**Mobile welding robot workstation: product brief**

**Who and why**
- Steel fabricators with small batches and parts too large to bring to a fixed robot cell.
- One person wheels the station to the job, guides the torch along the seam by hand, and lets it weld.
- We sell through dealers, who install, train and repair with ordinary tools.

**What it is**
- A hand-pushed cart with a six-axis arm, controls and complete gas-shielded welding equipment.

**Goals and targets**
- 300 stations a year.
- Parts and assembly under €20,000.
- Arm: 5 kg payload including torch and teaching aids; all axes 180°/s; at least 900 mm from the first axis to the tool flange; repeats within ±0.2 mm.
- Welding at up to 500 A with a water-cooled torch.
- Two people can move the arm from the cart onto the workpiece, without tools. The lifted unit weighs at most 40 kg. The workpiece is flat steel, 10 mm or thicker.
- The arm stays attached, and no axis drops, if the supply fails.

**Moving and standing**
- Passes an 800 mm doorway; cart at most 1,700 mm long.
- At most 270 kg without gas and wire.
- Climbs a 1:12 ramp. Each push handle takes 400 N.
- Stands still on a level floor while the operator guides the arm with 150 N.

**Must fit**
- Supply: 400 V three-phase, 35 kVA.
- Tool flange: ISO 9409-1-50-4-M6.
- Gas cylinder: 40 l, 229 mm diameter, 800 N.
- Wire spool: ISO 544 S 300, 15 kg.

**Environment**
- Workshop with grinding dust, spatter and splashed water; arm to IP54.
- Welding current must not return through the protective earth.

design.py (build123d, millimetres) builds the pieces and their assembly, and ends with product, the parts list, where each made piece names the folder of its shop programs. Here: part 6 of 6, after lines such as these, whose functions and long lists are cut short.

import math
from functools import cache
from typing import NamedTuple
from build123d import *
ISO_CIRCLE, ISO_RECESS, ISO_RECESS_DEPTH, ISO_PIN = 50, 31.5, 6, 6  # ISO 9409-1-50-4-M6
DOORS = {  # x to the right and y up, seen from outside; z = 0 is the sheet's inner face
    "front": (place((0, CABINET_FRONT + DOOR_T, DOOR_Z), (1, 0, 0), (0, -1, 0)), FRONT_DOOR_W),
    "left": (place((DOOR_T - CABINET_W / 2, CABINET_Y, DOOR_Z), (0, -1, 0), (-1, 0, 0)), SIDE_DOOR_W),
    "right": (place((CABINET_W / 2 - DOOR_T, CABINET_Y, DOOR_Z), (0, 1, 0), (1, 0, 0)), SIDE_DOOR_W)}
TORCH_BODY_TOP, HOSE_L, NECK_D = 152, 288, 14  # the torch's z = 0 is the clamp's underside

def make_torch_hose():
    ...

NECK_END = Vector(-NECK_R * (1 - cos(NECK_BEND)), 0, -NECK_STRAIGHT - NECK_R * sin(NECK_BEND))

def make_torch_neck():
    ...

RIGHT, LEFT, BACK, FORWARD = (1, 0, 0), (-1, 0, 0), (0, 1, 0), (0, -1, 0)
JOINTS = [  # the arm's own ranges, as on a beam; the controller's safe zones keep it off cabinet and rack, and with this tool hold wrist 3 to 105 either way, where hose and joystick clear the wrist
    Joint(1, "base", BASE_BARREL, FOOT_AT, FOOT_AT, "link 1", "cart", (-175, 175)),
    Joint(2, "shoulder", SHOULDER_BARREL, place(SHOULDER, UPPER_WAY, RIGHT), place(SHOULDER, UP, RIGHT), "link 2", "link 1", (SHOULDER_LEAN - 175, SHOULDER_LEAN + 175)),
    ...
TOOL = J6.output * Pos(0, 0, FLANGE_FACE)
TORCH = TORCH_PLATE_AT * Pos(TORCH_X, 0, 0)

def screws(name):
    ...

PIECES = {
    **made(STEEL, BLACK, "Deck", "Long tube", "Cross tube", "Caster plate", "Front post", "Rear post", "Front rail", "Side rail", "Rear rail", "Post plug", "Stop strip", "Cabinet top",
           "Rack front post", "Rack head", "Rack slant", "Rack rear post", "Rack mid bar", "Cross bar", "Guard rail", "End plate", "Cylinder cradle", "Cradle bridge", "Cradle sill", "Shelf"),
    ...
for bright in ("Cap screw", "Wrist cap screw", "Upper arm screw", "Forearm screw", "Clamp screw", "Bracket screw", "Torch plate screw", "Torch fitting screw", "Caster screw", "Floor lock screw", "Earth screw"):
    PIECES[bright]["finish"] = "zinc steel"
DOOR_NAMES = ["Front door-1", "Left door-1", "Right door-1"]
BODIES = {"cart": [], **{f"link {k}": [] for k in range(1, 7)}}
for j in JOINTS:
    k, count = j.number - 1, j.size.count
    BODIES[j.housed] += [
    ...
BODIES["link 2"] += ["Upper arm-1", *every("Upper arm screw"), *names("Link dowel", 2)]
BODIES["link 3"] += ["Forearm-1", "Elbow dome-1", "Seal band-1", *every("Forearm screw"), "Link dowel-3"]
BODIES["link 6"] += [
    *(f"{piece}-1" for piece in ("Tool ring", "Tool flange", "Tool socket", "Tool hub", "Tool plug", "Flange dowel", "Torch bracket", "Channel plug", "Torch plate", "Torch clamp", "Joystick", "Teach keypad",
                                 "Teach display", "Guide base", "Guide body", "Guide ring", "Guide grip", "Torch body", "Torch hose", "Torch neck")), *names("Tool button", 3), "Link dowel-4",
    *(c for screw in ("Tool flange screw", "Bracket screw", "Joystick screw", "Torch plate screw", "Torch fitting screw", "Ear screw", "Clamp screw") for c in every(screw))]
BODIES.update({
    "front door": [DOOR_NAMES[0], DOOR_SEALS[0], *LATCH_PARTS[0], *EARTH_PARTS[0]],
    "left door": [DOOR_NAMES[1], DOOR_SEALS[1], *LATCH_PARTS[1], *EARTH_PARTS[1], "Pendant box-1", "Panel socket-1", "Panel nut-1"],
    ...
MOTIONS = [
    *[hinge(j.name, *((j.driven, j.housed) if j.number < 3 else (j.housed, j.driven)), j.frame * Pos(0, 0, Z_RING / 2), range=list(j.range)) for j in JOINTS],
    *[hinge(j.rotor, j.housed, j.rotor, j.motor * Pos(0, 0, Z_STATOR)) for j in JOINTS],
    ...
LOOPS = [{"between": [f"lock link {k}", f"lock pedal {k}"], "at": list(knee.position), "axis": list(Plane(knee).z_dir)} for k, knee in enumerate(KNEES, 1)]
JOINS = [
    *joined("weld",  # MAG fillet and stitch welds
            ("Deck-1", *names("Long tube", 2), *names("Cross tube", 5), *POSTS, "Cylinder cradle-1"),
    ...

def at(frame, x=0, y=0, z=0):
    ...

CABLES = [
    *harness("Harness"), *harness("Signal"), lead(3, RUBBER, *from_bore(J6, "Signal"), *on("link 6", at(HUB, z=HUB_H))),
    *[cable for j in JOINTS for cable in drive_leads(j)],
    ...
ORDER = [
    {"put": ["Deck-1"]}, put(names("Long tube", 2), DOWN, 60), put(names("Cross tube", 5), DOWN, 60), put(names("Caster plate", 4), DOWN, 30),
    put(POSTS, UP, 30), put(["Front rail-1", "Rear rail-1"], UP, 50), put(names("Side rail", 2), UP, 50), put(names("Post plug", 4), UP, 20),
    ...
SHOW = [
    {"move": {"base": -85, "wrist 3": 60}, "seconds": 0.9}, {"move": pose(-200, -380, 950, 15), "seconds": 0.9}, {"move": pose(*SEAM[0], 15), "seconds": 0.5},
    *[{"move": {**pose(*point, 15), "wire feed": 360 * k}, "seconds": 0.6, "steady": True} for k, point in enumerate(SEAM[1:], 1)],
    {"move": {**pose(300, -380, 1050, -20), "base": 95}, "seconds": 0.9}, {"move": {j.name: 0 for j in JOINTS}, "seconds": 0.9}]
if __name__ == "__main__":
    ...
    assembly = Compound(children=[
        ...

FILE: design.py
        TORCH * Pos(0, 0, TORCH_BODY_TOP) * make_torch_hose(),  # Torch hose-1
        TORCH * make_torch_neck(),  # Torch neck-1
        *screws("Caster screw"),  # Caster screw
        *screws("Floor lock screw"),  # Floor lock screw
        *screws("Top screw"),  # Top screw
        *screws("Rear panel screw"),  # Rear panel screw
        *screws("Isolator screw"),  # Isolator screw
        *screws("Mounting screw"),  # Mounting screw
        *screws("Unit screw"),  # Unit screw
        *screws("Rail screw"),  # Rail screw
        *screws("Earth screw"),  # Earth screw
        *screws("End plate screw"),  # End plate screw
        *screws("Post screw"),  # Post screw
        *screws("Rack handle screw"),  # Rack handle screw
        *screws("Hook screw"),  # Hook screw
        *screws("Cradle screw"),  # Cradle screw
        *screws("Shelf screw"),  # Shelf screw
        *screws("Equipment screw"),  # Equipment screw
        *screws("Feeder screw"),  # Feeder screw
        *screws("Feed drive screw"),  # Feed drive screw
        *screws("Spool holder screw"),  # Spool holder screw
        *screws("Magnet screw"),  # Magnet screw
        *screws("Carrier handle screw"),  # Carrier handle screw
        *screws("Base socket screw"),  # Base socket screw
        *screws("Cable clamp screw"),  # Cable clamp screw
        *screws("Foot screw"),  # Foot screw
        *screws("Can screw"),  # Can screw
        *screws("Brake screw"),  # Brake screw
        *screws("Board screw"),  # Board screw
        *screws("Sunk cap screw"),  # Sunk cap screw
        *screws("Cap screw"),  # Cap screw
        *screws("Wrist cap screw"),  # Wrist cap screw
        *screws("Upper arm screw"),  # Upper arm screw
        *screws("Forearm screw"),  # Forearm screw
        *screws("Tool flange screw"),  # Tool flange screw
        *screws("Bracket screw"),  # Bracket screw
        *screws("Joystick screw"),  # Joystick screw
        *screws("Torch plate screw"),  # Torch plate screw
        *screws("Torch fitting screw"),  # Torch fitting screw
        *screws("Ear screw"),  # Ear screw
        *screws("Clamp screw"),  # Clamp screw
        *screws("Output screw 25"),  # Output screw 25
        *screws("Output screw 20"),  # Output screw 20
        *screws("Output screw 17"),  # Output screw 17
        *screws("Gear screw 25"),  # Gear screw 25
        *screws("Gear screw 20"),  # Gear screw 20
        *screws("Gear screw 17"),  # Gear screw 17
    ])

    product = {
        "name": "Mobile welding robot workstation",
        "yearly": 300,
        "pieces": PIECES,
        "bodies": BODIES,
        "joins": JOINS,
        "joints": MOTIONS,
        "loops": LOOPS,
        "stops": [{"joint": f"{side} door", "at": 0, "between": [DOOR_NAMES[k], f"Stop strip-{k + 1}"]} for k, side in enumerate(DOORS)],
        "couples": [{"follows": j.rotor, "drive": j.name, "ratio": j.size.ratio * (1 if j.number < 3 else -1), "between": j.own("Wave generator") + j.own("Flexspline"), "unit": True} for j in JOINTS],
        # Rated is the gears' permitted average torque. The stretched arm asks 112 N m of the shoulder and 45 of the elbow with the torch set, and 138 and 59 with 5 kg in all.
        "drives": [*[{"joint": j.name, "by": j.own("Stator") + j.own("Rotor"), "rated": j.size.rated, "peak": j.size.peak, "speed": 180, "brake": True} for j in JOINTS],
                   {"joint": "wire feed", "by": ["Feed drive-1", "Feed roll-1"], "rated": 2, "peak": 4, "speed": 1530}],  # 24 m of wire a minute
        "tools": [{"on": "Tool flange-1", "at": list(TOOL.position), "payload_kg": 5}],  # bracket, torch and teaching aids take 2.3 kg of it
        "carries": [{"on": ["Spool holder-1"], "newtons": 150}, {"on": ["Deck-1"], "newtons": 800}],  # a full spool, a 40 l cylinder
        "cables": CABLES,
        "order": ORDER,
        "show": SHOW,
        "spec": {
            "grams": 240000,
            "volts": 400, "watts": 35000,  # it is 35 kVA at the full 500 A
            "mates": [["Tool flange-1", f"PCD {ISO_CIRCLE}"]],
            "loads": [{"on": "Rack handle-1", "newtons": 400, "way": list(FORWARD)}, {"on": "Guide grip-1", "newtons": 150, "way": list(RIGHT)}],
            "flows": [{"of": "argon", "bar": 3, "in": list(at(TORCH, z=TORCH_BODY_TOP + HOSE_L - 5)), "out": list(at(TORCH, *NECK_END)), "bore": 3}]},
    }
